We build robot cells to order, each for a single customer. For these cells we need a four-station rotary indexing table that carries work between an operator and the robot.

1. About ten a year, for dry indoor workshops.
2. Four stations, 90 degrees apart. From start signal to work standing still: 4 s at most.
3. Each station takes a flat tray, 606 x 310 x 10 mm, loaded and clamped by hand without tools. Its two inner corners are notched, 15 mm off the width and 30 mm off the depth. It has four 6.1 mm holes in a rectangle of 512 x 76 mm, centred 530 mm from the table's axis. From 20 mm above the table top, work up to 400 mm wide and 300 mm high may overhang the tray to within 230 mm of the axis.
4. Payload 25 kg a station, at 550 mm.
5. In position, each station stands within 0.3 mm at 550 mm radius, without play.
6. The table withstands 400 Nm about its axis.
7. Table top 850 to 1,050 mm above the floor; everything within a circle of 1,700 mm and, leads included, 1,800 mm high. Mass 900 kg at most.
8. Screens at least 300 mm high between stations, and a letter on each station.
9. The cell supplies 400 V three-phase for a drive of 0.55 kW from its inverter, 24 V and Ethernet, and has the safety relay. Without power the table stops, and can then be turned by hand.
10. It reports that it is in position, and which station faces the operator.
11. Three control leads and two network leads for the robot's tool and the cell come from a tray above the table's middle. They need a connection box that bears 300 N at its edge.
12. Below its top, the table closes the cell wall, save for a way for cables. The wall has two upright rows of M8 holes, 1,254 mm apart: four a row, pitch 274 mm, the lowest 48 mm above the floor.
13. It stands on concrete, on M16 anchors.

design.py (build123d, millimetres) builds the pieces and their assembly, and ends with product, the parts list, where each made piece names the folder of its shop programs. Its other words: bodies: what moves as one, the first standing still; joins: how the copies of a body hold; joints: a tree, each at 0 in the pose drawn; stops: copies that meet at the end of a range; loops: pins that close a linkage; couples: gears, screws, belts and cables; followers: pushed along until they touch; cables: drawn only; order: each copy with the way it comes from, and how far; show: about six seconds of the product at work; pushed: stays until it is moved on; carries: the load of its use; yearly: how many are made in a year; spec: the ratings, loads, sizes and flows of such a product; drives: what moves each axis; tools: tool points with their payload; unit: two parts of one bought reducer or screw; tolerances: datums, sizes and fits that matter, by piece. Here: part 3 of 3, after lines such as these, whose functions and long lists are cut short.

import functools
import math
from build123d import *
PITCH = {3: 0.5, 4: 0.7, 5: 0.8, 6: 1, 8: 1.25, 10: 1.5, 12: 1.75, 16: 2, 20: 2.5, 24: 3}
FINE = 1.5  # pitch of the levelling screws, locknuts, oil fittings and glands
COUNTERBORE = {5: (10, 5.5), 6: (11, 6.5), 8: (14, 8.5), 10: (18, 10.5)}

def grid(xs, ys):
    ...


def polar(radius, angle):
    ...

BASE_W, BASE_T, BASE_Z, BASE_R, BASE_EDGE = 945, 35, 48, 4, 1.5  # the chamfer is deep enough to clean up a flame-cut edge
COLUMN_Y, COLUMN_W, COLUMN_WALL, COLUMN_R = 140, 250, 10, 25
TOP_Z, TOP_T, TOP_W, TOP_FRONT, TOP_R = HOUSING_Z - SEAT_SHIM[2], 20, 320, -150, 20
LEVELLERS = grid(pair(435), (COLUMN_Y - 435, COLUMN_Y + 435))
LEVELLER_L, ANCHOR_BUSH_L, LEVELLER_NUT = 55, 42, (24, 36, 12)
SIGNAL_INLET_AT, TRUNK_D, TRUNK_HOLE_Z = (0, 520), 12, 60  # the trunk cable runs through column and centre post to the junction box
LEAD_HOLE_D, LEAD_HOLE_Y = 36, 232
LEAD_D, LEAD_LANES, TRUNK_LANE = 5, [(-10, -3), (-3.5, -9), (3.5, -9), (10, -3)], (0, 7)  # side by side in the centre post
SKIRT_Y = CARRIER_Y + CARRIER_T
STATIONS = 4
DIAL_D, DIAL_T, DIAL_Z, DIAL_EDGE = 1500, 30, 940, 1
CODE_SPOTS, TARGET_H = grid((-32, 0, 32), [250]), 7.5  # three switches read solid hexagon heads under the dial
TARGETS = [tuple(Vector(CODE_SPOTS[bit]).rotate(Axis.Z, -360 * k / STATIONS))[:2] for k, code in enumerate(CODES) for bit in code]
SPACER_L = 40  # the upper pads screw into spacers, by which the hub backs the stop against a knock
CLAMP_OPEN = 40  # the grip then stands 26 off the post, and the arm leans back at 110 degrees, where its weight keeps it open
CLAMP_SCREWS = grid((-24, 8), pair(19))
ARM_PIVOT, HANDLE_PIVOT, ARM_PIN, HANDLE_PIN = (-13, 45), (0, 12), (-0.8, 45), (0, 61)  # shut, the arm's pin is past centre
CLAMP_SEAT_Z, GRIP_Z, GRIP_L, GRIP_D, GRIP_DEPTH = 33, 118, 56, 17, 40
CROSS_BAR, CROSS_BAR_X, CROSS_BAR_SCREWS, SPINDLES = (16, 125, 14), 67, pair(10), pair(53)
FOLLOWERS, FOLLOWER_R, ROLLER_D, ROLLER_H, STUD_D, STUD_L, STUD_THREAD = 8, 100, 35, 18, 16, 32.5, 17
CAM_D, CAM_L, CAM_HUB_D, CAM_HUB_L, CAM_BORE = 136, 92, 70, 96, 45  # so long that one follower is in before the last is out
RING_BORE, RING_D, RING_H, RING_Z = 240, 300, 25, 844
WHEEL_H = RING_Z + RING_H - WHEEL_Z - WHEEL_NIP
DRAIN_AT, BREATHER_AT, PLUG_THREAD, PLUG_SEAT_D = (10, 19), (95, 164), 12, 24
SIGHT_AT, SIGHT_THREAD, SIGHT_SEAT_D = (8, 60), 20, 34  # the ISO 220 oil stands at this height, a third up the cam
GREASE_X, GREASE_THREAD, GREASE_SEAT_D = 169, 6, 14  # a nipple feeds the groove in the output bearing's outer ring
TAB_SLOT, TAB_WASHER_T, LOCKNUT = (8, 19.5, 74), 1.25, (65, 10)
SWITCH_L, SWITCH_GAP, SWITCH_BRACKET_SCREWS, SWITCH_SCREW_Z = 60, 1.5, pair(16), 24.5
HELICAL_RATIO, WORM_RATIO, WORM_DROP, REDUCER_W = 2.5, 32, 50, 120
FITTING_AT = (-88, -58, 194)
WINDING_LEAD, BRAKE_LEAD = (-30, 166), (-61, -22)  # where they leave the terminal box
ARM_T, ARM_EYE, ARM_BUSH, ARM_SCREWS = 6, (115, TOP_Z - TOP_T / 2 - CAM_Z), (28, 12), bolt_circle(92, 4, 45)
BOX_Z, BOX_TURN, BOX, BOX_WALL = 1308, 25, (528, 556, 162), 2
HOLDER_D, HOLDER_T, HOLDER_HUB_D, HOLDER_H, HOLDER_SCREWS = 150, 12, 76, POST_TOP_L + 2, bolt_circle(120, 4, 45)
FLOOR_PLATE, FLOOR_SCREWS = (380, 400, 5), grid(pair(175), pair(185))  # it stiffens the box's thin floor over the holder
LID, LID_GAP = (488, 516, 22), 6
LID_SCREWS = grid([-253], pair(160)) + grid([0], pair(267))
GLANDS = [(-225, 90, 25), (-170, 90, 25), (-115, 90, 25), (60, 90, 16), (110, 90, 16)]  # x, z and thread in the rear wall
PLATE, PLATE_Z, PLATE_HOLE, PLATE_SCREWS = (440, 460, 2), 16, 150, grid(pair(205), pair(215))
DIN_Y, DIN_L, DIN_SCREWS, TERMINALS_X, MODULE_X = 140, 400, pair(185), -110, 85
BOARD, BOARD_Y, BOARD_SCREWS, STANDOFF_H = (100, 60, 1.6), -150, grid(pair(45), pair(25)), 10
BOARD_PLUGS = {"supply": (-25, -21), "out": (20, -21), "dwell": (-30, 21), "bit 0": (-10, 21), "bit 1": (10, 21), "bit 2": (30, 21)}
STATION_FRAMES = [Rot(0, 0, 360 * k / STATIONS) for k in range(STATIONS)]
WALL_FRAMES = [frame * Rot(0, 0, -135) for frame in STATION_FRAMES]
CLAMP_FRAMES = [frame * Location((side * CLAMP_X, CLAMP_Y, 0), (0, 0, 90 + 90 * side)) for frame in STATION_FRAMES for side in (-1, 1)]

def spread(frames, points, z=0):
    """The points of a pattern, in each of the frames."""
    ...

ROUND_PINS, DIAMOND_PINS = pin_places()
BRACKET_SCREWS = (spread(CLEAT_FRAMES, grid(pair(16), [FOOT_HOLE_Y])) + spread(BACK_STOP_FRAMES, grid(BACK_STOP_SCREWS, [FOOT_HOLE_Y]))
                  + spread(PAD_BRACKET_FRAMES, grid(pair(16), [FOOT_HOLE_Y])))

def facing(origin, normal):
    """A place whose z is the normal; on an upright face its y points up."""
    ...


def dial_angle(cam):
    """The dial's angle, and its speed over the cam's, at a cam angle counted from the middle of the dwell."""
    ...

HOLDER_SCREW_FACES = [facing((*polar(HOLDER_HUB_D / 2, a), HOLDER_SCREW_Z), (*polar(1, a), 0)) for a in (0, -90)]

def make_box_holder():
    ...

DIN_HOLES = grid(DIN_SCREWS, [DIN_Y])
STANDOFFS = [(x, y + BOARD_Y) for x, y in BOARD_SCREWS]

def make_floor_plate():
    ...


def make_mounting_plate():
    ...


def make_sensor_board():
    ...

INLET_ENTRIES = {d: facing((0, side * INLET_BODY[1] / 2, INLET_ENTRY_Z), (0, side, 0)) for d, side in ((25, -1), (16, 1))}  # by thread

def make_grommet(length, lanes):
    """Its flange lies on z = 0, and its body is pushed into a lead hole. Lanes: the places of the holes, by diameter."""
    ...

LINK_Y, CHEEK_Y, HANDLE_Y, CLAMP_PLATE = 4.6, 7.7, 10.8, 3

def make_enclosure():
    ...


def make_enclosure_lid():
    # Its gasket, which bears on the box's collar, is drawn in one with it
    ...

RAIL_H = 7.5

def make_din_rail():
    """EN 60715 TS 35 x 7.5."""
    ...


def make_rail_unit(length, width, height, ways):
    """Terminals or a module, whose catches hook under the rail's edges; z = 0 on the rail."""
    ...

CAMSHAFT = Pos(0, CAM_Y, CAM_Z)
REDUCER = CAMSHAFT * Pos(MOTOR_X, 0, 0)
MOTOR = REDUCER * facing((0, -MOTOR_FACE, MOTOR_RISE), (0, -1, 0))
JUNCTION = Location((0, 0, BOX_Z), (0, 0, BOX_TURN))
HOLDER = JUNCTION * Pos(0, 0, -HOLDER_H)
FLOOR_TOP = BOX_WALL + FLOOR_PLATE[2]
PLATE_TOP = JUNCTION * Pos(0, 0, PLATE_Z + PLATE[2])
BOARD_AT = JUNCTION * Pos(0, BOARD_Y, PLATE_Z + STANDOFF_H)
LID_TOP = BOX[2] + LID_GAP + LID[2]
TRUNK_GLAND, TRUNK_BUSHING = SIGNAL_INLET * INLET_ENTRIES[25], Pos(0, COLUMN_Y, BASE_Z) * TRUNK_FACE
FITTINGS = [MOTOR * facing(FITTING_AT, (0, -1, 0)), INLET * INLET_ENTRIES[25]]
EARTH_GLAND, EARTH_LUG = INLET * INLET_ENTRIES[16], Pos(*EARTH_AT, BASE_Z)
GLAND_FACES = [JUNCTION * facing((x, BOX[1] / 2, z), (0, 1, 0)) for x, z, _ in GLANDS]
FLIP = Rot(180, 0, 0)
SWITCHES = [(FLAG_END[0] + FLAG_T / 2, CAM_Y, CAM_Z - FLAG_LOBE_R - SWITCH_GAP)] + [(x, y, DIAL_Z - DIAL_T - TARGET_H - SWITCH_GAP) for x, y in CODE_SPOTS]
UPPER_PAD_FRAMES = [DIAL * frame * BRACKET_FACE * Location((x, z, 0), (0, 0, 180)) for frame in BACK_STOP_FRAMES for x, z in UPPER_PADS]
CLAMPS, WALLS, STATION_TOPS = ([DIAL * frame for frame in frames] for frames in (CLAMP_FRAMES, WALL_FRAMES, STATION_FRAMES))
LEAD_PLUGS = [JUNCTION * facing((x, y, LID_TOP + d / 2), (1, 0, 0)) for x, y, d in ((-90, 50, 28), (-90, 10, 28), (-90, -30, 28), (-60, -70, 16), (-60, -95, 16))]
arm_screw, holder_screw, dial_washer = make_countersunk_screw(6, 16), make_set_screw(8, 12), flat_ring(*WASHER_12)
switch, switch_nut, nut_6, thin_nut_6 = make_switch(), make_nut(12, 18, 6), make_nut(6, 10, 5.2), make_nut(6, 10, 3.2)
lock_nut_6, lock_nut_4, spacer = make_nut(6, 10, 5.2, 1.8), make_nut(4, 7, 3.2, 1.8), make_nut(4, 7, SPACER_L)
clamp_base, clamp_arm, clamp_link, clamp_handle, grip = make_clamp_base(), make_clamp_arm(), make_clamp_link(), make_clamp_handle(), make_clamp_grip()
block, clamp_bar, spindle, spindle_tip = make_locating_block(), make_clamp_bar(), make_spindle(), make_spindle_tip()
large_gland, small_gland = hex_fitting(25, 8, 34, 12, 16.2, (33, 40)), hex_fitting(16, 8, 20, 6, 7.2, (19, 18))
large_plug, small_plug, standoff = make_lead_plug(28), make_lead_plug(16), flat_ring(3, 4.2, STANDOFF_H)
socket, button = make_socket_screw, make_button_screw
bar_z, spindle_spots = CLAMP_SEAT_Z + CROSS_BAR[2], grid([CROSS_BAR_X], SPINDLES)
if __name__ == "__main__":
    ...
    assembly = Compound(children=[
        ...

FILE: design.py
        *[clamp * clamp_arm for clamp in CLAMPS],  # Clamp arm
        *[clamp * clamp_link for clamp in CLAMPS],  # Clamp link
        *[clamp * clamp_handle for clamp in CLAMPS],  # Clamp handle
        *[clamp * Pos(0, 0, GRIP_Z) * grip for clamp in CLAMPS],  # Clamp grip
        *[place * button(5, 16) for place in spread(CLAMPS, CLAMP_SCREWS, CLAMP_PLATE)],  # Clamp screw
        *[clamp * Pos(CROSS_BAR_X, 0, CLAMP_SEAT_Z) * clamp_bar for clamp in CLAMPS],  # Clamp bar

        *[place * socket(5, 20) for place in spread(CLAMPS, grid([CROSS_BAR_X], CROSS_BAR_SCREWS), bar_z - COUNTERBORE[5][1])],  # Clamp bar screw
        *[place * spindle for place in spread(CLAMPS, spindle_spots, 7.7)],  # Spindle
        *[place * spindle_tip for place in spread(CLAMPS, spindle_spots, -0.3)],  # Spindle tip
        *[place * thin_nut_6 for place in spread(CLAMPS, spindle_spots, CLAMP_SEAT_Z - 3.2)],  # Spindle nut
        *[place * thin_nut_6 for place in spread(CLAMPS, spindle_spots, bar_z)],  # Jam nut

        HOLDER * make_box_holder(),  # Box holder-1
        *[HOLDER * face * Pos(0, 0, -1.02) * holder_screw for face in HOLDER_SCREW_FACES],  # Holder screw
        JUNCTION * make_enclosure(),  # Enclosure-1
        JUNCTION * Pos(0, 0, BOX_WALL) * make_floor_plate(),  # Floor plate-1
        *[place * FLIP * button(5, 8) for place in spread([JUNCTION], FLOOR_SCREWS)],  # Floor screw
        Pos(0, 0, BOX_Z + FLOOR_TOP) * make_grommet(FLOOR_TOP, {LEAD_D: LEAD_LANES, TRUNK_D: [TRUNK_LANE]}),  # Entry grommet-1
        *[place * socket(8, 16) for place in spread([JUNCTION], HOLDER_SCREWS, FLOOR_TOP)],  # Enclosure screw
        JUNCTION * Pos(0, 0, PLATE_Z) * make_mounting_plate(),  # Mounting plate-1
        *[place * button(6, 12) for place in spread([PLATE_TOP], PLATE_SCREWS)],  # Plate screw
        PLATE_TOP * Pos(0, DIN_Y) * make_din_rail(),  # DIN rail-1
        *[place * button(4, 10) for place in spread([PLATE_TOP], DIN_HOLES, 1)],  # DIN rail screw
        *[place * FLIP * lock_nut_4 for place in spread([JUNCTION], DIN_HOLES, PLATE_Z)],  # DIN rail nut
        PLATE_TOP * Pos(TERMINALS_X, DIN_Y, RAIL_H) * make_rail_unit(124, 56, 42, 20),  # Terminal row-1
        PLATE_TOP * Pos(MODULE_X, DIN_Y, RAIL_H) * make_rail_unit(110, 100, 66, 8),  # Input module-1
        *[place * standoff for place in spread([JUNCTION], STANDOFFS, PLATE_Z)],  # Standoff
        BOARD_AT * make_sensor_board(),  # Sensor board-1
        *[place * button(3, 6) for place in spread([BOARD_AT], BOARD_SCREWS, BOARD[2])],  # Board screw
        *[face * large_gland for face in GLAND_FACES[:3]],  # Large gland
        *[face * small_gland for face in GLAND_FACES[3:]],  # Small gland
        JUNCTION * Pos(0, 0, BOX[2] + LID_GAP) * make_enclosure_lid(),  # Enclosure lid-1
        *[place * socket(6, 16) for place in spread([JUNCTION], LID_SCREWS, BOX[2] + LID_GAP + 4)],  # Lid screw
        *[place * large_plug for place in LEAD_PLUGS[:3]],  # Control plug
        *[place * small_plug for place in LEAD_PLUGS[3:]],  # Network plug
    ])


def copies(name, count, first=1):
    return [f"{name}-{k}" for k in range(first, first + count)]


def at(place, x=0, y=0, z=0):
    return [round(v, 2) for v in (place * Pos(x, y, z)).position]


def way(place, x=0, y=0, z=0):
    return [round(v, 4) for v in (place * Pos(x, y, z)).position - place.position]


def opposite(direction):
    return [-v for v in direction]


def made(name, material, finish):
    return {name: {"folder": name.lower().replace(" ", "_"), "material": material, "finish": finish}}


def bought(name, spec, finish=None, grams=None, threads=None, material=None):
    words = {"bought": spec, "finish": finish, "grams": grams, "threads": threads, "material": material}
    return {name: {word: value for word, value in words.items() if value}}


def thread(male, d, length, place=Location(), pitch=None):
    return {"male": male, "d": d, "pitch": pitch or PITCH[d], "from": at(place), "to": at(place, z=-length)}


def put(names, direction=(0, 0, 1), travel=60):
    return {"put": [names] if isinstance(names, str) else names, "from": list(direction), "travel": travel}


def put_each(name, count, directions, travel=40):
    """So many copies from each of the directions in turn."""
    return [put(copies(name, count, 1 + k * count), direction, travel) for k, direction in enumerate(directions)]


def cable(d, finish, points, start, end):
    """A cable on the frame through the points; a point may bring its own heading."""
    spots = [Vector(p[0] if len(p) == 2 else p) for p in points]
    turns = [((b - a).normalized() + (c - b).normalized()).normalized() for a, b, c in zip(spots, spots[1:], spots[2:])]
    headings = [Vector(p[1] if len(p) == 2 else turn) for p, turn in zip(points, [start, *turns, end])]
    return {"d": d, "finish": finish, "through": [["frame", [round(v, 1) for v in spot], [round(v, 3) for v in heading]] for spot, heading in zip(spots, headings)]}


def in_box(points):
    return [(at(JUNCTION, *p[0]), way(JUNCTION, *p[1])) if len(p) == 2 else at(JUNCTION, *p) for p in points]


UP, DOWN, LEFT, RIGHT, FRONT, BACK = (0, 0, 1), (0, 0, -1), (-1, 0, 0), (1, 0, 0), (0, -1, 0), (0, 1, 0)
RAIL_TOP = PLATE_Z + PLATE[2] + RAIL_H
TERMINAL_TOP, MODULE_TOP, BOARD_TOP = RAIL_TOP + 42, RAIL_TOP + 66, PLATE_Z + STANDOFF_H + BOARD[2] + 7.7


def board_plug(name):
    x, y = BOARD_PLUGS[name]
    return (x, y + BOARD_Y, BOARD_TOP)


def jumper(d, finish, a, b, top):
    """A wire in the box that arches from one terminal to another."""
    heading = (Vector(b[:2]) - Vector(a[:2])).normalized()
    crest = [(tuple(Vector(p[0], p[1], top) + heading * (30 * side)), tuple(heading)) for p, side in ((a, 1), (b, -1))]
    return cable(d, finish, in_box([a, ((*a[:2], top - 30), UP), *crest, ((*b[:2], top - 30), DOWN), b]), UP, DOWN)


def motor_lead(d, points):
    points = [(at(MOTOR, *spot), way(MOTOR, *Vector(heading).normalized())) for spot, heading in points]
    return cable(d, "black plastic", points, points[0][1], points[-1][1])


def up_the_post(lane):
    return [((*lane, z), UP) for z in (TOP_Z - TOP_T - 15, BOX_Z - 100, BOX_Z + 40)]


def switch_lead(k, name, approach=()):
    """From a switch down into the column, out through its notch, up the centre post, and to the board."""
    x, y, z = SWITCHES[k]
    (across, _), plug = LEAD_LANES[k], board_plug(name)
    drop = [((across, LEAD_HOLE_Y + LEAD_LANES[k][1], TOP_Z + rise), DOWN) for rise in (15, -40)]
    run = [((1.8 * across, along, TOP_Z - 110), FRONT) for along in (160, 60)]
    arch = in_box([((plug[0] / 2, plug[1] / 2, 105), (plug[0] / 130, -1, 0)), ((*plug[:2], 45), DOWN), plug])
    return cable(LEAD_D, "yellow plastic", [(x, y, z - SWITCH_L), *approach, *drop, *run, *up_the_post(LEAD_LANES[k]), *arch], DOWN, DOWN)


def trunk():
    """From the signal inlet into the column, out through its notch, up the centre post, and to the terminals."""
    column = [(at(TRUNK_GLAND, z=40), FRONT), (at(TRUNK_BUSHING, z=30), FRONT), (at(TRUNK_BUSHING, z=-30), FRONT),
              ((0, COLUMN_Y, BASE_Z + 160), UP), ((0, COLUMN_Y - 10, TOP_Z - 145), UP), ((0, 70, TOP_Z - 85), FRONT)]
    end = (TERMINALS_X + 25, DIN_Y - 14)
    arch = in_box([((end[0] / 2, end[1] / 2, 150), (end[0] / 152, end[1] / 152, 0)), ((*end, TERMINAL_TOP + 12), DOWN), (*end, TERMINAL_TOP)])
    return cable(TRUNK_D, "grey plastic", [at(TRUNK_GLAND, z=-15), *column, *up_the_post(TRUNK_LANE), *arch], FRONT, DOWN)


def control_lead(k):
    """From the terminals through a gland, four times round the coil on the lid, to its plug."""
    x, z, _ = GLANDS[k]
    wall, turns, coil = BOX[1] / 2, 4, []
    for step in range(turns * 12 + 7):
        a = 100 - 30 * step
        twist = math.radians(30 * k - 10 + 37.5 * step)
        spot = Vector(polar(1, a + 35))
        spot = Vector(spot.X * (275 + 48 * math.cos(twist)), spot.Y * (200 + 44 * math.cos(twist))).rotate(Axis.Z, -35)
        coil.append((spot.X - 95, spot.Y + 5, BOX_Z + LID_TOP + 54 + 45 * math.sin(twist)))
    inside = in_box([(TERMINALS_X - 40 + 40 * k, DIN_Y + 28, z - 40), ((x, wall - 15, z), BACK), ((x, wall + 55, z), BACK),
                     ((x + 12, wall + 103, z + 55), UP), (x + 45, wall + 55, z + 140)])
    plug = LEAD_PLUGS[k]
    return cable(14, "light grey plastic", [*inside, *coil, (at(plug, -85, 20, -115), way(plug, x=1)), (at(plug, z=-30), way(plug, z=1)), at(plug, z=12)], way(JUNCTION, *BACK), way(plug, z=1))


# The network leads lie in loops between these two, and hang down in three bights
OUTER_LOOP = [(-330, 30, 1616), (-200, 190, 1606), (0, 190, 1602), (190, 30, 1590), (215, -170, 1525), (95, -305, 1442), (-140, -400, 1484), (-310, -230, 1530)]
INNER_LOOP = [(-315, 20, 1614), (-190, 150, 1608), (-20, 130, 1604), (110, -10, 1600), (110, -190, 1570), (20, -310, 1488), (-120, -250, 1600), (-260, -110, 1610)]
BIGHTS = [[(-350, -150, 1550), (-310, -260, 1470), (-200, -385, 1345), (-110, -400, 1340), (-30, -350, 1450), (20, -290, 1530)],
          [(-340, -160, 1555), (-285, -280, 1475), (-160, -410, 1355), (10, -335, 1355), (120, -285, 1440), (200, -200, 1530)],
          [(-390, -50, 1575), (-410, -35, 1485), (-415, 25, 1450), (-390, 110, 1505), (-335, 160, 1575)]]


def network_lead(k):
    x, z, _ = GLANDS[3 + k]
    wall, loops = BOX[1] / 2, []
    for turn in range(5):
        for n, (outer, inner) in enumerate(zip(OUTER_LOOP, INNER_LOOP)):
            share = (turn + k / 2) / 4.5 + 0.08 * math.sin(2.4 * n + 1.7 * turn)
            loops.append(tuple(Vector(outer) + (Vector(inner) - Vector(outer)) * min(max(share, 0), 1) + Vector(0, 0, 6 * (turn % 2))))
    inside = in_box([(x, DIN_Y + 50, z - 20), ((x, wall - 15, z), BACK), ((x, wall + 30, z), BACK), ((x, wall + 80, z + 55), UP), (x - 60, wall + 50, z + 170)])
    start = [(-260, 220, 1605), (-310, 130, 1616), OUTER_LOOP[0], *BIGHTS[k], (60, -100, 1610), (-100, 60, 1625), (-260, -20, 1628)]
    plug = LEAD_PLUGS[3 + k]
    points = [*inside, *start, *([(-350, -50, 1622), *BIGHTS[2], (-265, 170, 1608)] if k else [(-330, 20, 1625)]), *loops[1:], (-290, -40, 1622), (-200, -40, 1600)]
    return cable(7, "#55c832 plastic", [*points, (at(plug, z=-30), way(plug, z=1)), at(plug, z=7)], way(JUNCTION, *BACK), way(plug, z=1))


CONDUIT = [(at(FITTINGS[0], z=69), DOWN), (at(FITTINGS[0], z=110), DOWN), (-346, -220, 403), (-348, -165, 235), (-300, -60, 145), (-200, 120, 135),
           ((-160, SKIRT_Y, 100), BACK), (at(FITTINGS[1], z=69), BACK)]

S235, S355, DC01, C45, ALLOY = "mild steel S235", "structural steel S355", "steel DC01", "steel C45", "alloy steel 42CrMo4"
BLACK, RED, ORANGE, BLUE_GREY, GREY, BLACKENED = "#141414 paint", "#e62a22 paint", "#f8640f paint", "#71818c paint", "#a3a698 paint", "blackened steel"
GEARMOTOR = "helical-worm gearbox 80:1, hollow shaft 25, 170 Nm, with brake motor 400 V 0.55 kW 1440 rpm, brake 2 Nm, thermal protector"
OUTPUT_BEARING = "crossed-roller bearing RB 24025 UU, sealed, with grease groove, 240 x 300 x 25"
CLAMP = "vertical toggle clamp, solid bar, flanged base, handle 40 and bar 110 degrees, 1.5 kN"
CLAMP_COUNT = len(CLAMP_FRAMES)
CLAMP_PARTS = ("Clamp base", "Clamp arm", "Clamp link", "Clamp handle", "Clamp grip")
SCREWS = {  # those without a locking nut or washer go in with medium threadlocker
    "Inlet screw": "ISO4762 M5x16", "Earth screw": "ISO7380 M6x12", "Carrier screw": "ISO4762 M8x20", "Service screw": "ISO7380 M6x8",
    "Skirt screw": "ISO7380 M6x10", "Strip screw": "ISO7380 M6x16", "Strip nut": "ISO7040 M6",
    "Housing screw": "ISO4762 M10x40", "Bearing cover screw": "ISO4762 M6x20", "Stud washer": "ISO7089 M16", "Retainer screw": "ISO4762 M8x25",
    "Flange screw": "ISO4762 M10x45", "Access cover screw": "ISO4762 M6x20", "Arm screw": "ISO10642 M6x16", "Bush screw": "ISO4762 M10x30",
    "End screw": "ISO4762 M10x30", "Switch bracket screw": "ISO7380 M6x10", "Dial screw": "ISO4762 M12x50", "Dial washer": "ISO7089 M12", "Target": "ISO4017 M12x16",
    "Foot screw": "ISO4762 M8x25", "Panel screw": "ISO7380 M6x12", "Panel nut": "ISO4032 M6", "Bracket screw": "ISO7380 M6x16", "Hub screw": "ISO7380 M6x16",
    "Hub nut": "ISO4032 M6", "Rail screw": "ISO7380 M6x8", "Letter screw": "ISO7380 M3x6", "Pad screw": "ISO7380 M4x16", "Pad nut": "ISO10511 M4",
    "Stop bar screw": "ISO4762 M5x25", "Block screw": "ISO4762 M5x25", "Clamp screw": "ISO7380 M5x16", "Clamp bar screw": "ISO4762 M5x20",
    "Spindle nut": "ISO4035 M6", "Jam nut": "ISO4035 M6", "Holder screw": "ISO4026 M8x12", "Enclosure screw": "ISO4762 M8x16", "Plate screw": "ISO7380 M6x12",
    "Floor screw": "ISO7380 M5x8", "DIN rail screw": "ISO7380 M4x10", "DIN rail nut": "ISO10511 M4", "Board screw": "ISO7380 M3x6", "Lid screw": "ISO4762 M6x16"}
LOCATING_PINS = copies("Locating pin", len(ROUND_PINS)) + copies("Diamond pin", len(DIAMOND_PINS))
WELDED = ([[name, "Base plate-1"] for name in ("Column-1", *copies("Gusset", 2), *copies("Rear gusset", 2))]
          + [[name, "Column-1"] for name in (*copies("Gusset", 2), *copies("Rear gusset", 2), *copies("Head gusset", 2), "Top plate-1", "Carrier stay-1")]
          + [[name, "Top plate-1"] for name in copies("Head gusset", 2)]
          + [[f"Partition {a}-{k}", f"Partition {b}-{k}"] for k in range(1, STATIONS + 1)
             for a, b in (("post", "foot"), ("rail", "post"), ("panel", "post"), ("panel", "rail"))])
PRESSED = ([[name, "Follower wheel-1"] for name in copies("Wheel dowel", 2)]
           + [[name, "Housing-1"] for name in ("Centre post-1", "Housing dowel-1", "Housing pin-1")]
           + [[name, "Output flange-1"] for name in ("Post seal-1", *copies("Dial dowel", 2), *copies("Stud cap", FOLLOWERS))]
           + [[f"{name}-{k}", f"Bearing cover-{k}"] for k in (1, 2) for name in ("Shaft seal", "Bearing cup")]
           + [[name, "Camshaft-1"] for name in copies("Bearing cone", 2)]
           + [[name, "Dial-1"] for name in LOCATING_PINS]
           + [[name, "Mounting plate-1"] for name in copies("Standoff", 4)]
           + [[name, "Top plate-1"] for name in copies("Lead bushing", 2)]
           + [[f"Clamp grip-{k}", f"Clamp handle-{k}"] for k in range(1, CLAMP_COUNT + 1)]
           + [["Output seal-1", "Bearing retainer-1"], ["Arm bush-1", "Torque arm-1"], ["Entry grommet-1", "Floor plate-1"], ["Lead bushing-3", "Column-1"]])
ON_DIAL = {"Dial": 1, "Follower wheel": 1, "Follower": FOLLOWERS, "Stud washer": FOLLOWERS, "Stud nut": FOLLOWERS, "Stud cap": FOLLOWERS,
           "Output inner ring": 1, "Wheel dowel": 2, "Output flange": 1, "Target": len(TARGETS), "Locating pin": len(ROUND_PINS), "Diamond pin": len(DIAMOND_PINS),
           "Flange screw": 8, "Post seal": 1, "Dial dowel": 2, "Dial washer": 8, "Dial screw": 8, "Partition foot": 4, "Partition post": 4, "Partition rail": 4,
           "Partition panel": 4, "Foot screw": 16, "Panel bracket": 8, "Panel screw": 16, "Panel nut": 16, "Bracket screw": len(BRACKET_SCREWS), "Hub panel": 4,
           "Hub screw": 12, "Hub nut": 12, "Hub cover": 1, "Rail screw": 4, "Letter plate": 4, "Letter screw": 8, "Back stop": 4, "Pad bracket": 8,
           "Pad": 20, "Pad screw": 40, "Pad spacer": 16, "Pad nut": 24, "Stop bar": 4, "Stop bar screw": 8, "Locating block": 8, "Block screw": 16,
           "Clamp base": 8, "Clamp screw": 32}
ON_CAMSHAFT = {"Camshaft": 1, "Cam": 1, "Cam key": 1, "Drive key": 1, "Tab washer": 2, "Locknut": 2, "Bearing cone": 2, "Worm wheel": 1,
               "Dwell flag": 1, "End washer": 2, "Lock washer": 2, "End screw": 2}
GEARMOTOR_PARTS = [  # name, finish, grams
    ("Reducer case", BLUE_GREY, 6500), ("Worm wheel", "bronze", 1700), ("Worm shaft", "steel", 1450), ("Motor frame", BLUE_GREY, 3600),
    ("Motor stator", "copper", 5200), ("Motor rotor", "steel", 3200), ("Motor bearing", "steel", 65), ("Brake disc", "dark grey plastic", 180),
    ("Brake magnet", "zinc steel", 2400), ("Motor fan", "black plastic", 70), ("Fan cover", BLUE_GREY, 650), ("Terminal lid", BLUE_GREY, 300),
    ("Motor terminals", "beige plastic", 80), ("Brake rectifier", "black plastic", 60)]
SIDES = (LEFT, RIGHT)
CAM_SPEED, SHOW_STEP = 108, 6
OUTWARD = [way(frame, *FRONT) for frame in STATION_FRAMES]
WALL_SIDES = [way(frame, *BACK) for frame in WALL_FRAMES]


def clamp_joints(k, clamp):
    pivots = (("handle", "dial", HANDLE_PIVOT), ("link", f"handle {k}", HANDLE_PIN), ("arm", "dial", ARM_PIVOT))
    joints = [{"name": f"clamp {k} {name}", "type": "hinge", "on": on, "moves": f"{name} {k}", "at": at(clamp, x, 0, z), "axis": way(clamp, *FRONT)}
              for name, on, (x, z) in pivots]
    joints[0].update(range=[0, CLAMP_OPEN], holds_by=[f"Clamp link-{k}", f"Clamp arm-{k}"])
    return joints


def clamp_steps(k):
    return [{"group": f"clamp bar {k}", "steps": [{"put": [f"Clamp bar-{k}"]}, put(copies("Spindle nut", 2, 2 * k - 1), DOWN),
                                                  put(copies("Spindle", 2, 2 * k - 1) + copies("Spindle tip", 2, 2 * k - 1), DOWN),
                                                  put(copies("Jam nut", 2, 2 * k - 1))]},
            put([f"{name}-{k}" for name in CLAMP_PARTS], UP, 200)]


def partition_steps(k):
    return [{"group": f"partition {k}", "steps": [{"put": [f"Partition foot-{k}"]}, put(f"Partition post-{k}"), put(f"Partition rail-{k}"),
                                                  put(f"Partition panel-{k}", WALL_SIDES[k - 1])]}, put(f"@partition {k}", UP, 400)]


def skirt_steps(k, skirt):
    return [{"group": f"skirt {k}", "steps": [{"put": [skirt]}, put(f"Skirt cover-{k}", FRONT), put(f"Cover strip-{k}", FRONT),
                                              put(copies("Strip screw", 6, 6 * k - 5), FRONT), put(copies("Strip nut", 6, 6 * k - 5), BACK)]},
            {"put": [f"@skirt {k}"], "path": [[0, 50, 0], [620 * SIDES[k - 1][0], 0, 0]]}]


def pad_steps(bracket, side, upper, lower):
    """A bracket gets its pads, numbered among the upper and the lower ones, before it goes on the dial."""
    pads = upper + [len(UPPER_PAD_FRAMES) + k for k in lower]
    screws, spacers, nuts = ([copy for k in numbers for copy in copies(name, 2, 2 * k - 1)]
                             for name, numbers in (("Pad screw", pads), ("Pad spacer", upper), ("Pad nut", lower)))
    steps = [{"put": [bracket]}, put([f"Pad-{k}" for k in pads], side), put(screws, side), put(spacers + nuts, opposite(side))]
    return [{"group": f"padded {bracket}", "steps": steps}, put(f"@padded {bracket}", UP, 400)]


def camshaft_end_steps(k):
    side = SIDES[k - 1]
    return [put(f"Tab washer-{k}", side, 260), put(f"Locknut-{k}", side, 260), put([f"Bearing cone-{k}", f"Bearing cup-{k}"], side, 190),
            put(f"Cover shim-{k}", side, 160),
            {"group": f"cover {k}", "steps": [{"put": [f"Bearing cover-{k}"]}, put(f"Shaft seal-{k}", SIDES[2 - k]), put(f"Cover O-ring-{k}", SIDES[2 - k])]},
            put(f"@cover {k}", side, 190), put(copies("Bearing cover screw", 6, 6 * k - 5), side)]


product = {
    "name": "Four-station rotary indexing table",
    "yearly": 10,
    "pieces": {
        **made("Base plate", S235, BLACK), **made("Column", S235, BLACK), **made("Gusset", S235, BLACK), **made("Rear gusset", S235, BLACK),
        **made("Head gusset", S235, BLACK), **made("Top plate", S235, BLACK), **made("Carrier stay", S235, BLACK), **made("Skirt carrier", S235, BLACK),
        **made("Left skirt", DC01, RED), **made("Right skirt", DC01, RED), **made("Cover strip", DC01, RED),
        **made("Skirt cover", "galvanised steel DX51D", "#8e9bab paint"), **made("Service cover", DC01, BLACK),
        **made("Housing", "cast iron", BLUE_GREY), **made("Access cover", S235, BLUE_GREY), **made("Cover gasket", "rubber NBR", "black rubber"),
        **made("Bearing cover", C45, BLACKENED), **made("Cover shim", "stainless steel 304", "stainless steel"),
        **made("Retainer shim", "stainless steel 304", "stainless steel"), **made("Camshaft", ALLOY, "steel"), **made("Cam", "wear steel 450 HB", "steel"),
        **made("Seat shim", "stainless steel 304", "stainless steel"), **made("Foot disc", C45, BLACKENED),
        **made("Follower wheel", C45, "steel"), **made("Output flange", C45, "steel"), **made("Bearing retainer", C45, BLACKENED),
        **made("Centre post", S355, "steel"), **made("Box holder", C45, BLACKENED), **made("Dwell flag", S235, "zinc steel"),
        **made("End washer", S235, "zinc steel"), **made("Torque arm", S235, BLACK), **made("Dwell bracket", DC01, BLACK),
        **made("Station bracket", DC01, BLACK), **made("Dial", "aluminium 6061-T6", "aluminium"),
        **made("Partition post", S235, ORANGE), **made("Partition rail", S235, ORANGE), **made("Partition foot", S235, ORANGE),
        **made("Partition panel", S235, ORANGE), **made("Hub panel", DC01, ORANGE), **made("Hub cover", S235, ORANGE),
        **made("Panel bracket", DC01, BLACK), **made("Back stop", DC01, "#2e3130 paint"), **made("Pad bracket", S355, "#2e3130 paint"),
        **made("Pad", "acetal (POM)", "white plastic"), **made("Letter plate", "acrylic", "white plastic"),
        **made("Stop bar", C45, BLACKENED), **made("Locating block", C45, BLACKENED), **made("Clamp bar", C45, BLACKENED),
        **made("Floor plate", S235, "zinc steel"), **made("Mounting plate", "galvanised steel DX51D", "zinc steel"), **made("Sensor board", "FR4", "green plastic"),
        **{name: {"bought": spec, "finish": BLACKENED} for name, spec in SCREWS.items()},
        **bought("Housing dowel", "ISO2338 10x30"), **bought("Wheel dowel", "ISO2338 10x30"),
        **bought("Housing pin", "hardened locating pin, diamond 9.9 x 18, shank 10 m6 x 12", "steel", 14),
        **bought("Dial dowel", "hardened dowel with pulling thread, ISO 8735, 12 m6 x 45", "steel", 37),
        **bought("Locating pin", "hardened locating pin, bullet nose, round, 6 m6", "steel", 6),
        **bought("Diamond pin", "hardened locating pin, bullet nose, diamond, 6 m6", "steel", 5),
        **bought("Stud nut", "ISO4035 M16x1.5"), **bought("Levelling nut", "ISO4035 M24x1.5"), **bought("Switch nut", "ISO4035 M12x1"), **bought("Standoff", "STANDOFF M3x10"),
        **bought("Cover O-ring", "ORING 75x3", material="rubber NBR"),
        **bought("Levelling screw", "hollow levelling screw M24 x 1.5 x 55, for an M16 anchor", "zinc steel", 155, [thread(True, 24, LEVELLER_L, pitch=FINE)]),
        **bought("Anchor bush", "threaded anchor bush M24 x 1.5 x 42, for an M16 anchor", "zinc steel", 130, [thread(True, 24, ANCHOR_BUSH_L, pitch=FINE)]),
        **bought("Pad spacer", "hexagon spacer M4 x 40, female", BLACKENED, 10, [thread(False, 4, SPACER_L, Pos(0, 0, SPACER_L))]),
        **bought("Lead bushing", "push-in cable bushing for a hole of 36", "black rubber", 9, material="rubber EPDM"),
        **bought("Entry grommet", "push-in grommet with strain relief for four leads of 5 and one of 12, for a hole of 36", "black rubber", 13, material="rubber EPDM"),
        **bought("Earth lug", "ring cable lug M6, 6 mm2", "zinc steel", 3),
        **bought("Earth gland", "cable gland M16 x 1.5", "black plastic", 10, [thread(True, 16, 8, pitch=FINE)]),
        **bought("Cam key", "parallel key DIN 6885 A 14 x 9 x 70", "steel", 66), **bought("Drive key", "parallel key DIN 6885 A 8 x 7 x 80", "steel", 34),
        **bought("Tab washer", "tab washer MB9", "steel", 15),
        **bought("Locknut", "locknut KM9 M45 x 1.5", "steel", 115, [thread(False, CAM_BORE, LOCKNUT[1], Pos(0, 0, LOCKNUT[1]), FINE)]),
        **bought("Bearing cone", "tapered roller bearing 32007 X, 35 x 62 x 18", "steel", 140),
        **bought("Bearing cup", "tapered roller bearing 32007 X, 35 x 62 x 18", "steel", 85),
        **bought("Output inner ring", OUTPUT_BEARING, "steel", 2200),
        **bought("Output outer ring", OUTPUT_BEARING, "steel", 2300),
        **bought("Follower", "full-complement needle-roller cam follower KRVE 35, 35 x 18, eccentric stud M16 x 1.5, static 23 kN", "steel", 200,
                 [thread(True, STUD_D, STUD_THREAD, Pos(0, 0, STUD_L), FINE)]),
        **bought("Stud cap", "sealing cap 35 x 8 NBR", "black rubber", 8, material="rubber NBR"),
        **bought("Grease nipple", "grease nipple DIN 71412 A M6", "zinc steel", 3, [thread(True, GREASE_THREAD, 5.5)]),
        **bought("Shaft seal", "radial lip seal 32 x 52 x 7 NBR", "black rubber", 12, material="rubber NBR"),
        **bought("Output seal", "radial lip seal 250 x 280 x 15 NBR", "black rubber", 260, material="rubber NBR"),
        **bought("Post seal", "radial lip seal 52 x 72 x 8 NBR", "black rubber", 25, material="rubber NBR"),
        # The sealing rings are drawn in one with glass and plug
        **bought("Sight glass", "oil sight glass M20 x 1.5 with sealing ring", "brass", 35, [thread(True, SIGHT_THREAD, 8, pitch=FINE)]),
        **bought("Drain plug", "magnetic drain plug M12 x 1.5 with sealing ring", "zinc steel", 22, [thread(True, PLUG_THREAD, 10, pitch=FINE)]),
        **bought("Filler plug", "filler plug M20 x 1.5 with sealing ring", "zinc steel", 60, [thread(True, SIGHT_THREAD, 10, pitch=FINE)]),
        **bought("Breather", "breather plug M12 x 1.5", "brass", 30, [thread(True, PLUG_THREAD, 10, pitch=FINE)]),
        **{name: {"bought": GEARMOTOR, "finish": finish, "grams": grams} for name, finish, grams in GEARMOTOR_PARTS},
        **bought("Reducer case", GEARMOTOR, *GEARMOTOR_PARTS[0][1:], [thread(False, 6, 14, facing((REDUCER_W / 2, y, z), RIGHT)) for y, z in ARM_SCREWS]),
        **bought("Motor frame", GEARMOTOR, *GEARMOTOR_PARTS[3][1:], [thread(False, 25, 8, facing(FITTING_AT, FRONT), FINE)]),
        **bought("Conduit fitting", "straight conduit fitting M25 x 1.5", "zinc steel", 140, [thread(True, 25, 8, pitch=FINE)]),
        **bought("Power inlet", "keyed power connector, surface housing size 10B, 10 poles and earth, 500 V 16 A", "grey paint", 330,
                 [thread(False, d, 14, entry, FINE) for d, entry in INLET_ENTRIES.items()]),
        **bought("Signal inlet", "keyed signal connector, surface housing size 10B, 12 poles and RJ45, 24 V 10 A", "grey paint", 330,
                 [thread(False, 25, 14, INLET_ENTRIES[25], FINE)]),
        **bought("Trunk gland", "cable gland M25 x 1.5", "black plastic", 22, [thread(True, 25, 8, pitch=FINE)]),
        **bought("Lock washer", "wedge-locking washer pair M10, 10.7 x 21 x 2.5", "zinc steel", 5),
        **bought("Arm bush", "rubber-metal bush 10 x 28 x 12", "black rubber", 30),
        **bought("Switch", "inductive proximity switch M12 x 1, 24 V PNP, 4 mm", "chrome", 30, [thread(True, 12, SWITCH_L - 10, Pos(0, 0, -2), 1)]),
        **bought("Clamp base", CLAMP, BLACKENED, 130), **bought("Clamp link", CLAMP, BLACKENED, 30), **bought("Clamp handle", CLAMP, BLACKENED, 95),
        **bought("Clamp arm", CLAMP, BLACKENED, 160, [thread(False, 5, 11, Pos(CROSS_BAR_X, y, CLAMP_SEAT_Z)) for y in CROSS_BAR_SCREWS]),
        **bought("Clamp grip", CLAMP, "#d9282b plastic", 14),
        **bought("Spindle", "clamp spindle M6 with neoprene tip", "zinc steel", 10, [thread(True, 6, 40, Pos(0, 0, 44))]),
        **bought("Spindle tip", "clamp spindle M6 with neoprene tip", "black rubber", 1, material="rubber CR"),
        **bought("Enclosure", "steel wall enclosure 528 x 556 x 190, IP65", GREY, 11500,
                 [thread(False, 6, 13, Pos(x, y, PLATE_Z)) for x, y in PLATE_SCREWS] + [thread(False, 6, 13, Pos(x, y, BOX[2] + LID_GAP)) for x, y in LID_SCREWS]
                 + [thread(False, d, 8, facing((x, BOX[1] / 2, z), BACK), FINE) for x, z, d in GLANDS]),
        **bought("Enclosure lid", "enclosure lid 488 x 516 with gasket", GREY, 4600),
        **bought("DIN rail", "mounting rail TS 35 x 7.5, 400 long", "zinc steel", 140),
        **bought("Terminal row", "20 rail terminals 2.5 mm2, 24 A, two of them earth", "grey plastic", 190),
        **bought("Input module", "industrial Ethernet module, 8 inputs, 24 V 3 W", "dark grey plastic", 350),
        **bought("Large gland", "cable gland M25 x 1.5 with bend guard", "black plastic", 35, [thread(True, 25, 8, pitch=FINE)]),
        **bought("Small gland", "cable gland M16 x 1.5", "black plastic", 10, [thread(True, 16, 8, pitch=FINE)]),
        **bought("Control plug", "keyed square plug size 3A, 12 poles, 10 A", "zinc steel", 110),
        **bought("Network plug", "industrial RJ45 plug", "zinc steel", 25)},
    "bodies": {
        "frame": ["Base plate-1"],
        "dial": [name for piece, count in ON_DIAL.items() for name in copies(piece, count)],
        "camshaft": [name for piece, count in ON_CAMSHAFT.items() for name in copies(piece, count)],
        "worm": ["Worm shaft-1"],
        "rotor": ["Motor rotor-1", "Brake disc-1", "Motor fan-1"],
        **{f"handle {k}": [f"Clamp handle-{k}", f"Clamp grip-{k}"] for k in range(1, CLAMP_COUNT + 1)},
        **{f"link {k}": [f"Clamp link-{k}"] for k in range(1, CLAMP_COUNT + 1)},
        **{f"arm {k}": [f"Clamp arm-{k}", f"Clamp bar-{k}"] + [name for piece in ("Clamp bar screw", "Spindle", "Spindle tip", "Spindle nut", "Jam nut")
                                                             for name in copies(piece, 2, 2 * k - 1)] for k in range(1, CLAMP_COUNT + 1)}},
    # MAG welds: fillets, butt seams at the partitions' mitres, and short stitches on the panels' tabs
    "joins": ([[*names, "weld"] for names in WELDED] + [[*names, "press"] for names in PRESSED]
              + [[name, "DIN rail-1", "snap"] for name in ("Terminal row-1", "Input module-1")]
              + [[name, "Enclosure lid-1", "rests"] for name in copies("Control plug", 3) + copies("Network plug", 2)]),
    # Before the indexer is built, each pair is screwed together on its pilot, and its two dowel holes are drilled and reamed through both pieces.
    # In the same setting the upper holes are opened to H7. The three pieces are marked, washed, and kept as a set.
    "tolerances": {"together": [["Follower wheel", "Output flange"], ["Output flange", "Dial"]],
                   "Follower wheel": {"features": [{"at": [FOLLOWER_R, 0, WHEEL_H], "place": 0.02}]}},
    "joints": [
        {"name": "index", "type": "hinge", "on": "frame", "moves": "dial", "at": [0, 0, RING_Z + RING_H / 2], "axis": UP},
        {"name": "cam", "type": "hinge", "on": "frame", "moves": "camshaft", "at": at(CAMSHAFT), "axis": RIGHT},
        {"name": "worm", "type": "hinge", "on": "frame", "moves": "worm", "at": at(REDUCER, z=-WORM_DROP), "axis": FRONT},
        {"name": "rotor", "type": "hinge", "on": "frame", "moves": "rotor", "at": at(MOTOR, z=105), "axis": FRONT},
        *[joint for k, clamp in enumerate(CLAMPS, 1) for joint in clamp_joints(k, clamp)]],
    "loops": [{"between": [f"link {k}", f"arm {k}"], "at": at(clamp, ARM_PIN[0], 0, ARM_PIN[1]), "axis": way(clamp, *FRONT)} for k, clamp in enumerate(CLAMPS, 1)],
    "stops": [{"joint": f"clamp {k} handle", "at": angle, "between": [f"Clamp {a}-{k}", f"Clamp {b}-{k}"]}
              for k in range(1, CLAMP_COUNT + 1) for angle, a, b in ((0, "link", "arm"), (CLAMP_OPEN, "handle", "base"))],
    "couples": [{"follows": "worm", "drive": "cam", "ratio": WORM_RATIO, "between": ["Worm shaft-1", "Worm wheel-1"], "unit": True},
                {"follows": "rotor", "drive": "worm", "ratio": -HELICAL_RATIO, "between": ["Motor rotor-1", "Worm shaft-1"], "unit": True}],
    "followers": [{"joint": "index", "between": ["Follower-2", "Cam-1"], "pushed": True}],
    # 3.65 Nm x 80 x 0.6 gives 175 Nm at 18 rpm; one turn of the cam moves the dial on by 90 degrees in 2.8 s, with 108 Nm on 80 kg m2.
    # If the brake drops at full speed, the dial takes 340 Nm at most and the gearbox 140.
    "drives": [{"joint": "cam", "by": ["Motor stator-1", "Motor rotor-1"], "rated": 170, "peak": 300, "speed": CAM_SPEED, "brake": True}],
    "tools": [{"on": "Dial-1", "at": at(station, 0, -550), "payload_kg": 25} for station in STATION_TOPS],
    "carries": [{"on": ["Dial-1"], "newtons": 1000}],
    # Supply rails. The inverter, brake contactor and two-channel safety relay stand in the cell's cabinet. The table turns only while the cell's
    # light curtain is clear; curtain or stop button ramps the motor down in 0.6 s, and then cuts both 400 V rails.
    # - 400 V three-phase from the inverter, behind a 6 A breaker, 1.5 A (3 A at its limit): power inlet, 8 x 1 mm2 in the conduit, motor terminals.
    # - Earth: one core of that cable to the motor's frame, and 6 mm2 from the inlet to a screw of its own on the base plate.
    # - The winding's thermal protector: two cores of that cable, to the inverter's trip input.
    # - 400 V from the brake contactor, 0.1 A: two cores of the same cable, brake rectifier, brake magnet.
    # - 24 V, 2 A: signal inlet, trunk cable (8 x 0.75 mm2 and Ethernet) through column and centre post, terminal row; from there input module
    #   (0.13 A) and sensor board (fused at 0.5 A), which feeds the four switches.
    # - Dwell switch and three station switches: 3 x 0.34 mm2 each, up the centre post to the sensor board, then to terminal row and input module.
    # - The dwell signal also goes down the trunk by a core of its own, straight to the inverter's stop input; the module answers on the trunk's Ethernet.
    # - The table runs on these two inlets alone. The five coiled leads serve the robot's tool and the cell, whose overhead tray takes them above the box.
    # Each cable is drawn as its sheath, without the cores that fan out to the terminals
    "cables": [
        cable(22, "#2b2b2b plastic", CONDUIT, DOWN, BACK),
        cable(10, "black rubber", [at(MOTOR, FITTING_AT[0], -10, FITTING_AT[2] - 2), *CONDUIT, at(FITTINGS[1], z=-15)], DOWN, BACK),
        cable(5, "#b5c21e plastic", [at(EARTH_GLAND, z=-15), (at(EARTH_GLAND, z=26), BACK), (at(EARTH_LUG, -25, 54, 16), RIGHT),
                                     (at(EARTH_LUG, 0, 28, 3.6), FRONT), at(EARTH_LUG, 0, 10, 3.6)], BACK, FRONT),
        motor_lead(6, [((-88, -10, WINDING_LEAD[1]), FRONT), ((-68, *WINDING_LEAD), RIGHT), ((-41, *WINDING_LEAD), RIGHT)]),
        motor_lead(3, [((-84, 25, 158), DOWN), ((-84, 25, 124), DOWN)]),
        motor_lead(3, [((-84, -5, 112), FRONT), ((-90, -24, 135), UP), ((-86, -22, 172), UP), ((-70, -22, 188), (2, 0, 1)), ((*BRAKE_LEAD, 203), UP),
                       ((*BRAKE_LEAD, 222), UP), ((-53, -20, 236), RIGHT)]),
        switch_lead(0, "dwell", [((180, 146, 615), BACK), ((180, 211, 690), UP), ((110, LEAD_HOLE_Y, 755), LEFT)]),
        *[switch_lead(1 + k, f"bit {k}") for k in range(len(CODE_SPOTS))],
        trunk(),
        jumper(5, "blue plastic", (TERMINALS_X, DIN_Y - 14, TERMINAL_TOP), board_plug("supply"), 125),
        jumper(7, "grey plastic", (TERMINALS_X + 55, DIN_Y - 14, TERMINAL_TOP), (MODULE_X - 48, DIN_Y - 25, MODULE_TOP), 135),
        jumper(6, "grey plastic", board_plug("out"), (TERMINALS_X + 42, DIN_Y - 14, TERMINAL_TOP), 105),
        jumper(4, "#b5c21e plastic", (TERMINALS_X - 58, DIN_Y - 14, TERMINAL_TOP), (*PLATE_SCREWS[2], PLATE_Z + PLATE[2] + 3), 110),
        *[control_lead(k) for k in range(3)], *[network_lead(k) for k in range(2)]],
    "order": [
        {"put": ["Base plate-1"]}, put("Column-1"), put(copies("Gusset", 2) + copies("Rear gusset", 2)), put("Carrier stay-1", BACK),
        put(copies("Head gusset", 2), FRONT), put("Top plate-1"),
        *[step for k in range(1, len(LEVELLERS) + 1) for step in (
            {"group": f"leveller {k}", "steps": [{"put": [f"Levelling screw-{k}"]}, put(f"Levelling nut-{k}", DOWN)]}, put(f"@leveller {k}"))],

        put(copies("Anchor bush", 2)), put(copies("Foot disc", 6), DOWN, 20), put("Lead bushing-3", BACK, 30),
        put(["Power inlet-1", "Signal inlet-1"]), put(copies("Inlet screw", 8)), put(["Conduit fitting-2", "Trunk gland-1"], FRONT, 20), put("Earth gland-1", BACK, 20),
        put("Earth lug-1"), put("Earth screw-1"), put("Lead bushing-1", DOWN, 30), put("Lead bushing-2"),
        {"group": "indexer", "steps": [
            {"put": ["Housing-1"]}, put(["Housing dowel-1", "Housing pin-1"], DOWN), {"put": ["Cam-1"], "path": [[0, -70, 70], [0, 0, 130]]},
            {"group": "shaft", "steps": [{"put": ["Camshaft-1"]}, put("Cam key-1")]}, put("@shaft", LEFT, 360),
            *camshaft_end_steps(1), *camshaft_end_steps(2), put("Centre post-1", UP, 200),
            {"group": "wheel", "steps": [{"put": ["Follower wheel-1"]}, put(copies("Follower", FOLLOWERS), DOWN),
                                         put(copies("Stud washer", FOLLOWERS)), put(copies("Stud nut", FOLLOWERS)), put(copies("Wheel dowel", 2)),
                                         put(["Output inner ring-1", "Output outer ring-1"])]},
            # The retainer's shim and the flange's spigot are wetted with sealant
            put("@wheel", UP, 520), put("Retainer shim-1", UP, 460),
            {"group": "retainer", "steps": [{"put": ["Bearing retainer-1"]}, put("Output seal-1", DOWN)]}, put("@retainer", UP, 460),
            put(copies("Retainer screw", 12)), put("Output flange-1", UP, 460), put(copies("Flange screw", 8)), put("Post seal-1", UP, 420),
            # At each of the four dwells the flange is gauged to its quarter turn, within 0.2 at a radius of 700.
            # There the two studs are turned until their rollers pinch the rib, and locked; then the caps go in
            put(copies("Stud cap", FOLLOWERS)), put("Cover gasket-1", BACK), put("Access cover-1", BACK), put(copies("Access cover screw", 10), BACK),
            put(["Sight glass-1", "Drain plug-1", "Filler plug-1", "Grease nipple-1"], RIGHT), put("Breather-1")]},
        put(copies("Seat shim", 4)), put("@indexer", UP, 100), put(copies("Housing screw", 4), DOWN), put("Drive key-1"),
        {"group": "gearmotor", "steps": [{"put": [f"{name}-1" for name, *_ in GEARMOTOR_PARTS] + ["Motor bearing-2"]}, put("Conduit fitting-1", DOWN),
                                         {"group": "torque arm", "steps": [{"put": ["Torque arm-1"]}, put("Arm bush-1", RIGHT)]},
                                         put("@torque arm", RIGHT), put(copies("Arm screw", 4), RIGHT)]},
        put("@gearmotor", LEFT, 200), put("Bush screw-1", LEFT), put("Dwell flag-1", RIGHT),
        *put_each("End washer", 1, SIDES), *put_each("Lock washer", 1, SIDES), *put_each("End screw", 1, SIDES),
        *[{"group": f"switches {k}", "steps": [{"put": [bracket]}, put(copies("Switch", count, first), DOWN, 70),
                                               put(copies("Switch nut", 2 * count, 2 * first - 1)[::2]), put(copies("Switch nut", 2 * count, 2 * first - 1)[1::2], DOWN)]}
          for k, bracket, first, count in ((1, "Dwell bracket-1", 1, 1), (2, "Station bracket-1", 2, len(CODE_SPOTS)))],
        put("@switches 1", RIGHT), put(copies("Switch bracket screw", 2), RIGHT),
        {"group": "carrier", "steps": [{"put": ["Skirt carrier-1"]}, put("@switches 2", FRONT), put(copies("Switch bracket screw", 2, 3), FRONT)]},
        put("@carrier", BACK, 120), put(copies("Carrier screw", 4), BACK), put("Service cover-1", BACK), put(copies("Service screw", 4), BACK),
        {"group": "dial", "steps": [{"put": ["Dial-1"]}, put(copies("Target", len(TARGETS)), DOWN), put(LOCATING_PINS)]},
        put("@dial", UP, 420), put(copies("Dial dowel", 2)), put(copies("Dial washer", 8)), put(copies("Dial screw", 8)),
        *[step for k, side in enumerate(OUTWARD, 1) for step in pad_steps(f"Back stop-{k}", side, [2 * k - 1, 2 * k], [k])],
        *[step for k in range(1, 2 * STATIONS + 1) for step in pad_steps(f"Pad bracket-{k}", OUTWARD[(k - 1) // 2], [], [STATIONS + k])],
        put(copies("Bracket screw", 24, 17), UP, 400),
        {"group": "screen", "steps": [
            {"put": ["Hub cover-1"]}, *[step for k in range(1, STATIONS + 1) for step in partition_steps(k)], put(copies("Rail screw", 4), UP, 80),
            *put_each("Hub panel", 1, OUTWARD, 400), *put_each("Hub screw", 3, map(opposite, WALL_SIDES)),
            *put_each("Hub nut", 3, WALL_SIDES), *put_each("Letter plate", 1, OUTWARD), *put_each("Letter screw", 2, OUTWARD)]},
        put("@screen", UP, 400), put(copies("Foot screw", 16)), *put_each("Panel bracket", 2, WALL_SIDES), *put_each("Panel screw", 4, WALL_SIDES),
        *put_each("Panel nut", 4, map(opposite, WALL_SIDES), 20),
        *[{"put": copies("Bracket screw", 4, 4 * k + 1), "path": [[0, 0, 120], [60 * v for v in side], [0, 0, 280]]} for k, side in enumerate(WALL_SIDES)],
        put(copies("Stop bar", 4) + copies("Locating block", 8)), put(copies("Stop bar screw", 8) + copies("Block screw", 16)),
        *[step for k in range(1, CLAMP_COUNT + 1) for step in clamp_steps(k)], put(copies("Clamp screw", 32)),
        *[put(f"@clamp bar {k}") for k in range(1, CLAMP_COUNT + 1)], put(copies("Clamp bar screw", 16)),
        put("Box holder-1"), *put_each("Holder screw", 1, [way(HOLDER * face, z=1) for face in HOLDER_SCREW_FACES]),
        {"group": "box", "steps": [{"put": ["Enclosure-1"]}, put("Floor plate-1", UP, 200), put(copies("Floor screw", 4), DOWN), put("Entry grommet-1")]},
        put("@box"), put(copies("Enclosure screw", 4)), put(copies("Large gland", 3) + copies("Small gland", 2), way(JUNCTION, *BACK)),
        {"group": "panel", "steps": [{"put": ["Mounting plate-1"]}, put(copies("Standoff", 4), DOWN), put("DIN rail-1"), put(copies("DIN rail screw", 2)),
                                     put(copies("DIN rail nut", 2), DOWN), put(["Terminal row-1", "Input module-1"]), put("Sensor board-1"), put(copies("Board screw", 4))]},
        put("@panel", UP, 200), put(copies("Plate screw", 4)), put("Enclosure lid-1"), put(copies("Lid screw", 4)),
        put(copies("Control plug", 3) + copies("Network plug", 2)),
        *skirt_steps(1, "Left skirt-1"), *skirt_steps(2, "Right skirt-1"), put(copies("Skirt screw", 8), BACK)],
    "show": [{"move": {"clamp 1 handle": CLAMP_OPEN, "clamp 2 handle": CLAMP_OPEN}, "seconds": 0.6},
             {"move": {"clamp 1 handle": 0, "clamp 2 handle": 0}, "seconds": 0.6},
             *[{"move": {"cam": cam, "index": round(dial_angle(cam)[0], 4)}, "seconds": round(SHOW_STEP / CAM_SPEED, 3), "steady": True}
               for cam in range(SHOW_STEP, 2 * 360 + 1, SHOW_STEP)]],
    "spec": {"grams": 760000, "volts": 400, "watts": 550, "size": [DIAL_D, DIAL_D, None],
             "loads": [{"joint": "index", "newton_metres": 400}, {"on": "Enclosure-1", "newtons": 300, "way": DOWN, "at": at(JUNCTION, 0, -BOX[1] / 2, BOX[2])}]},
}
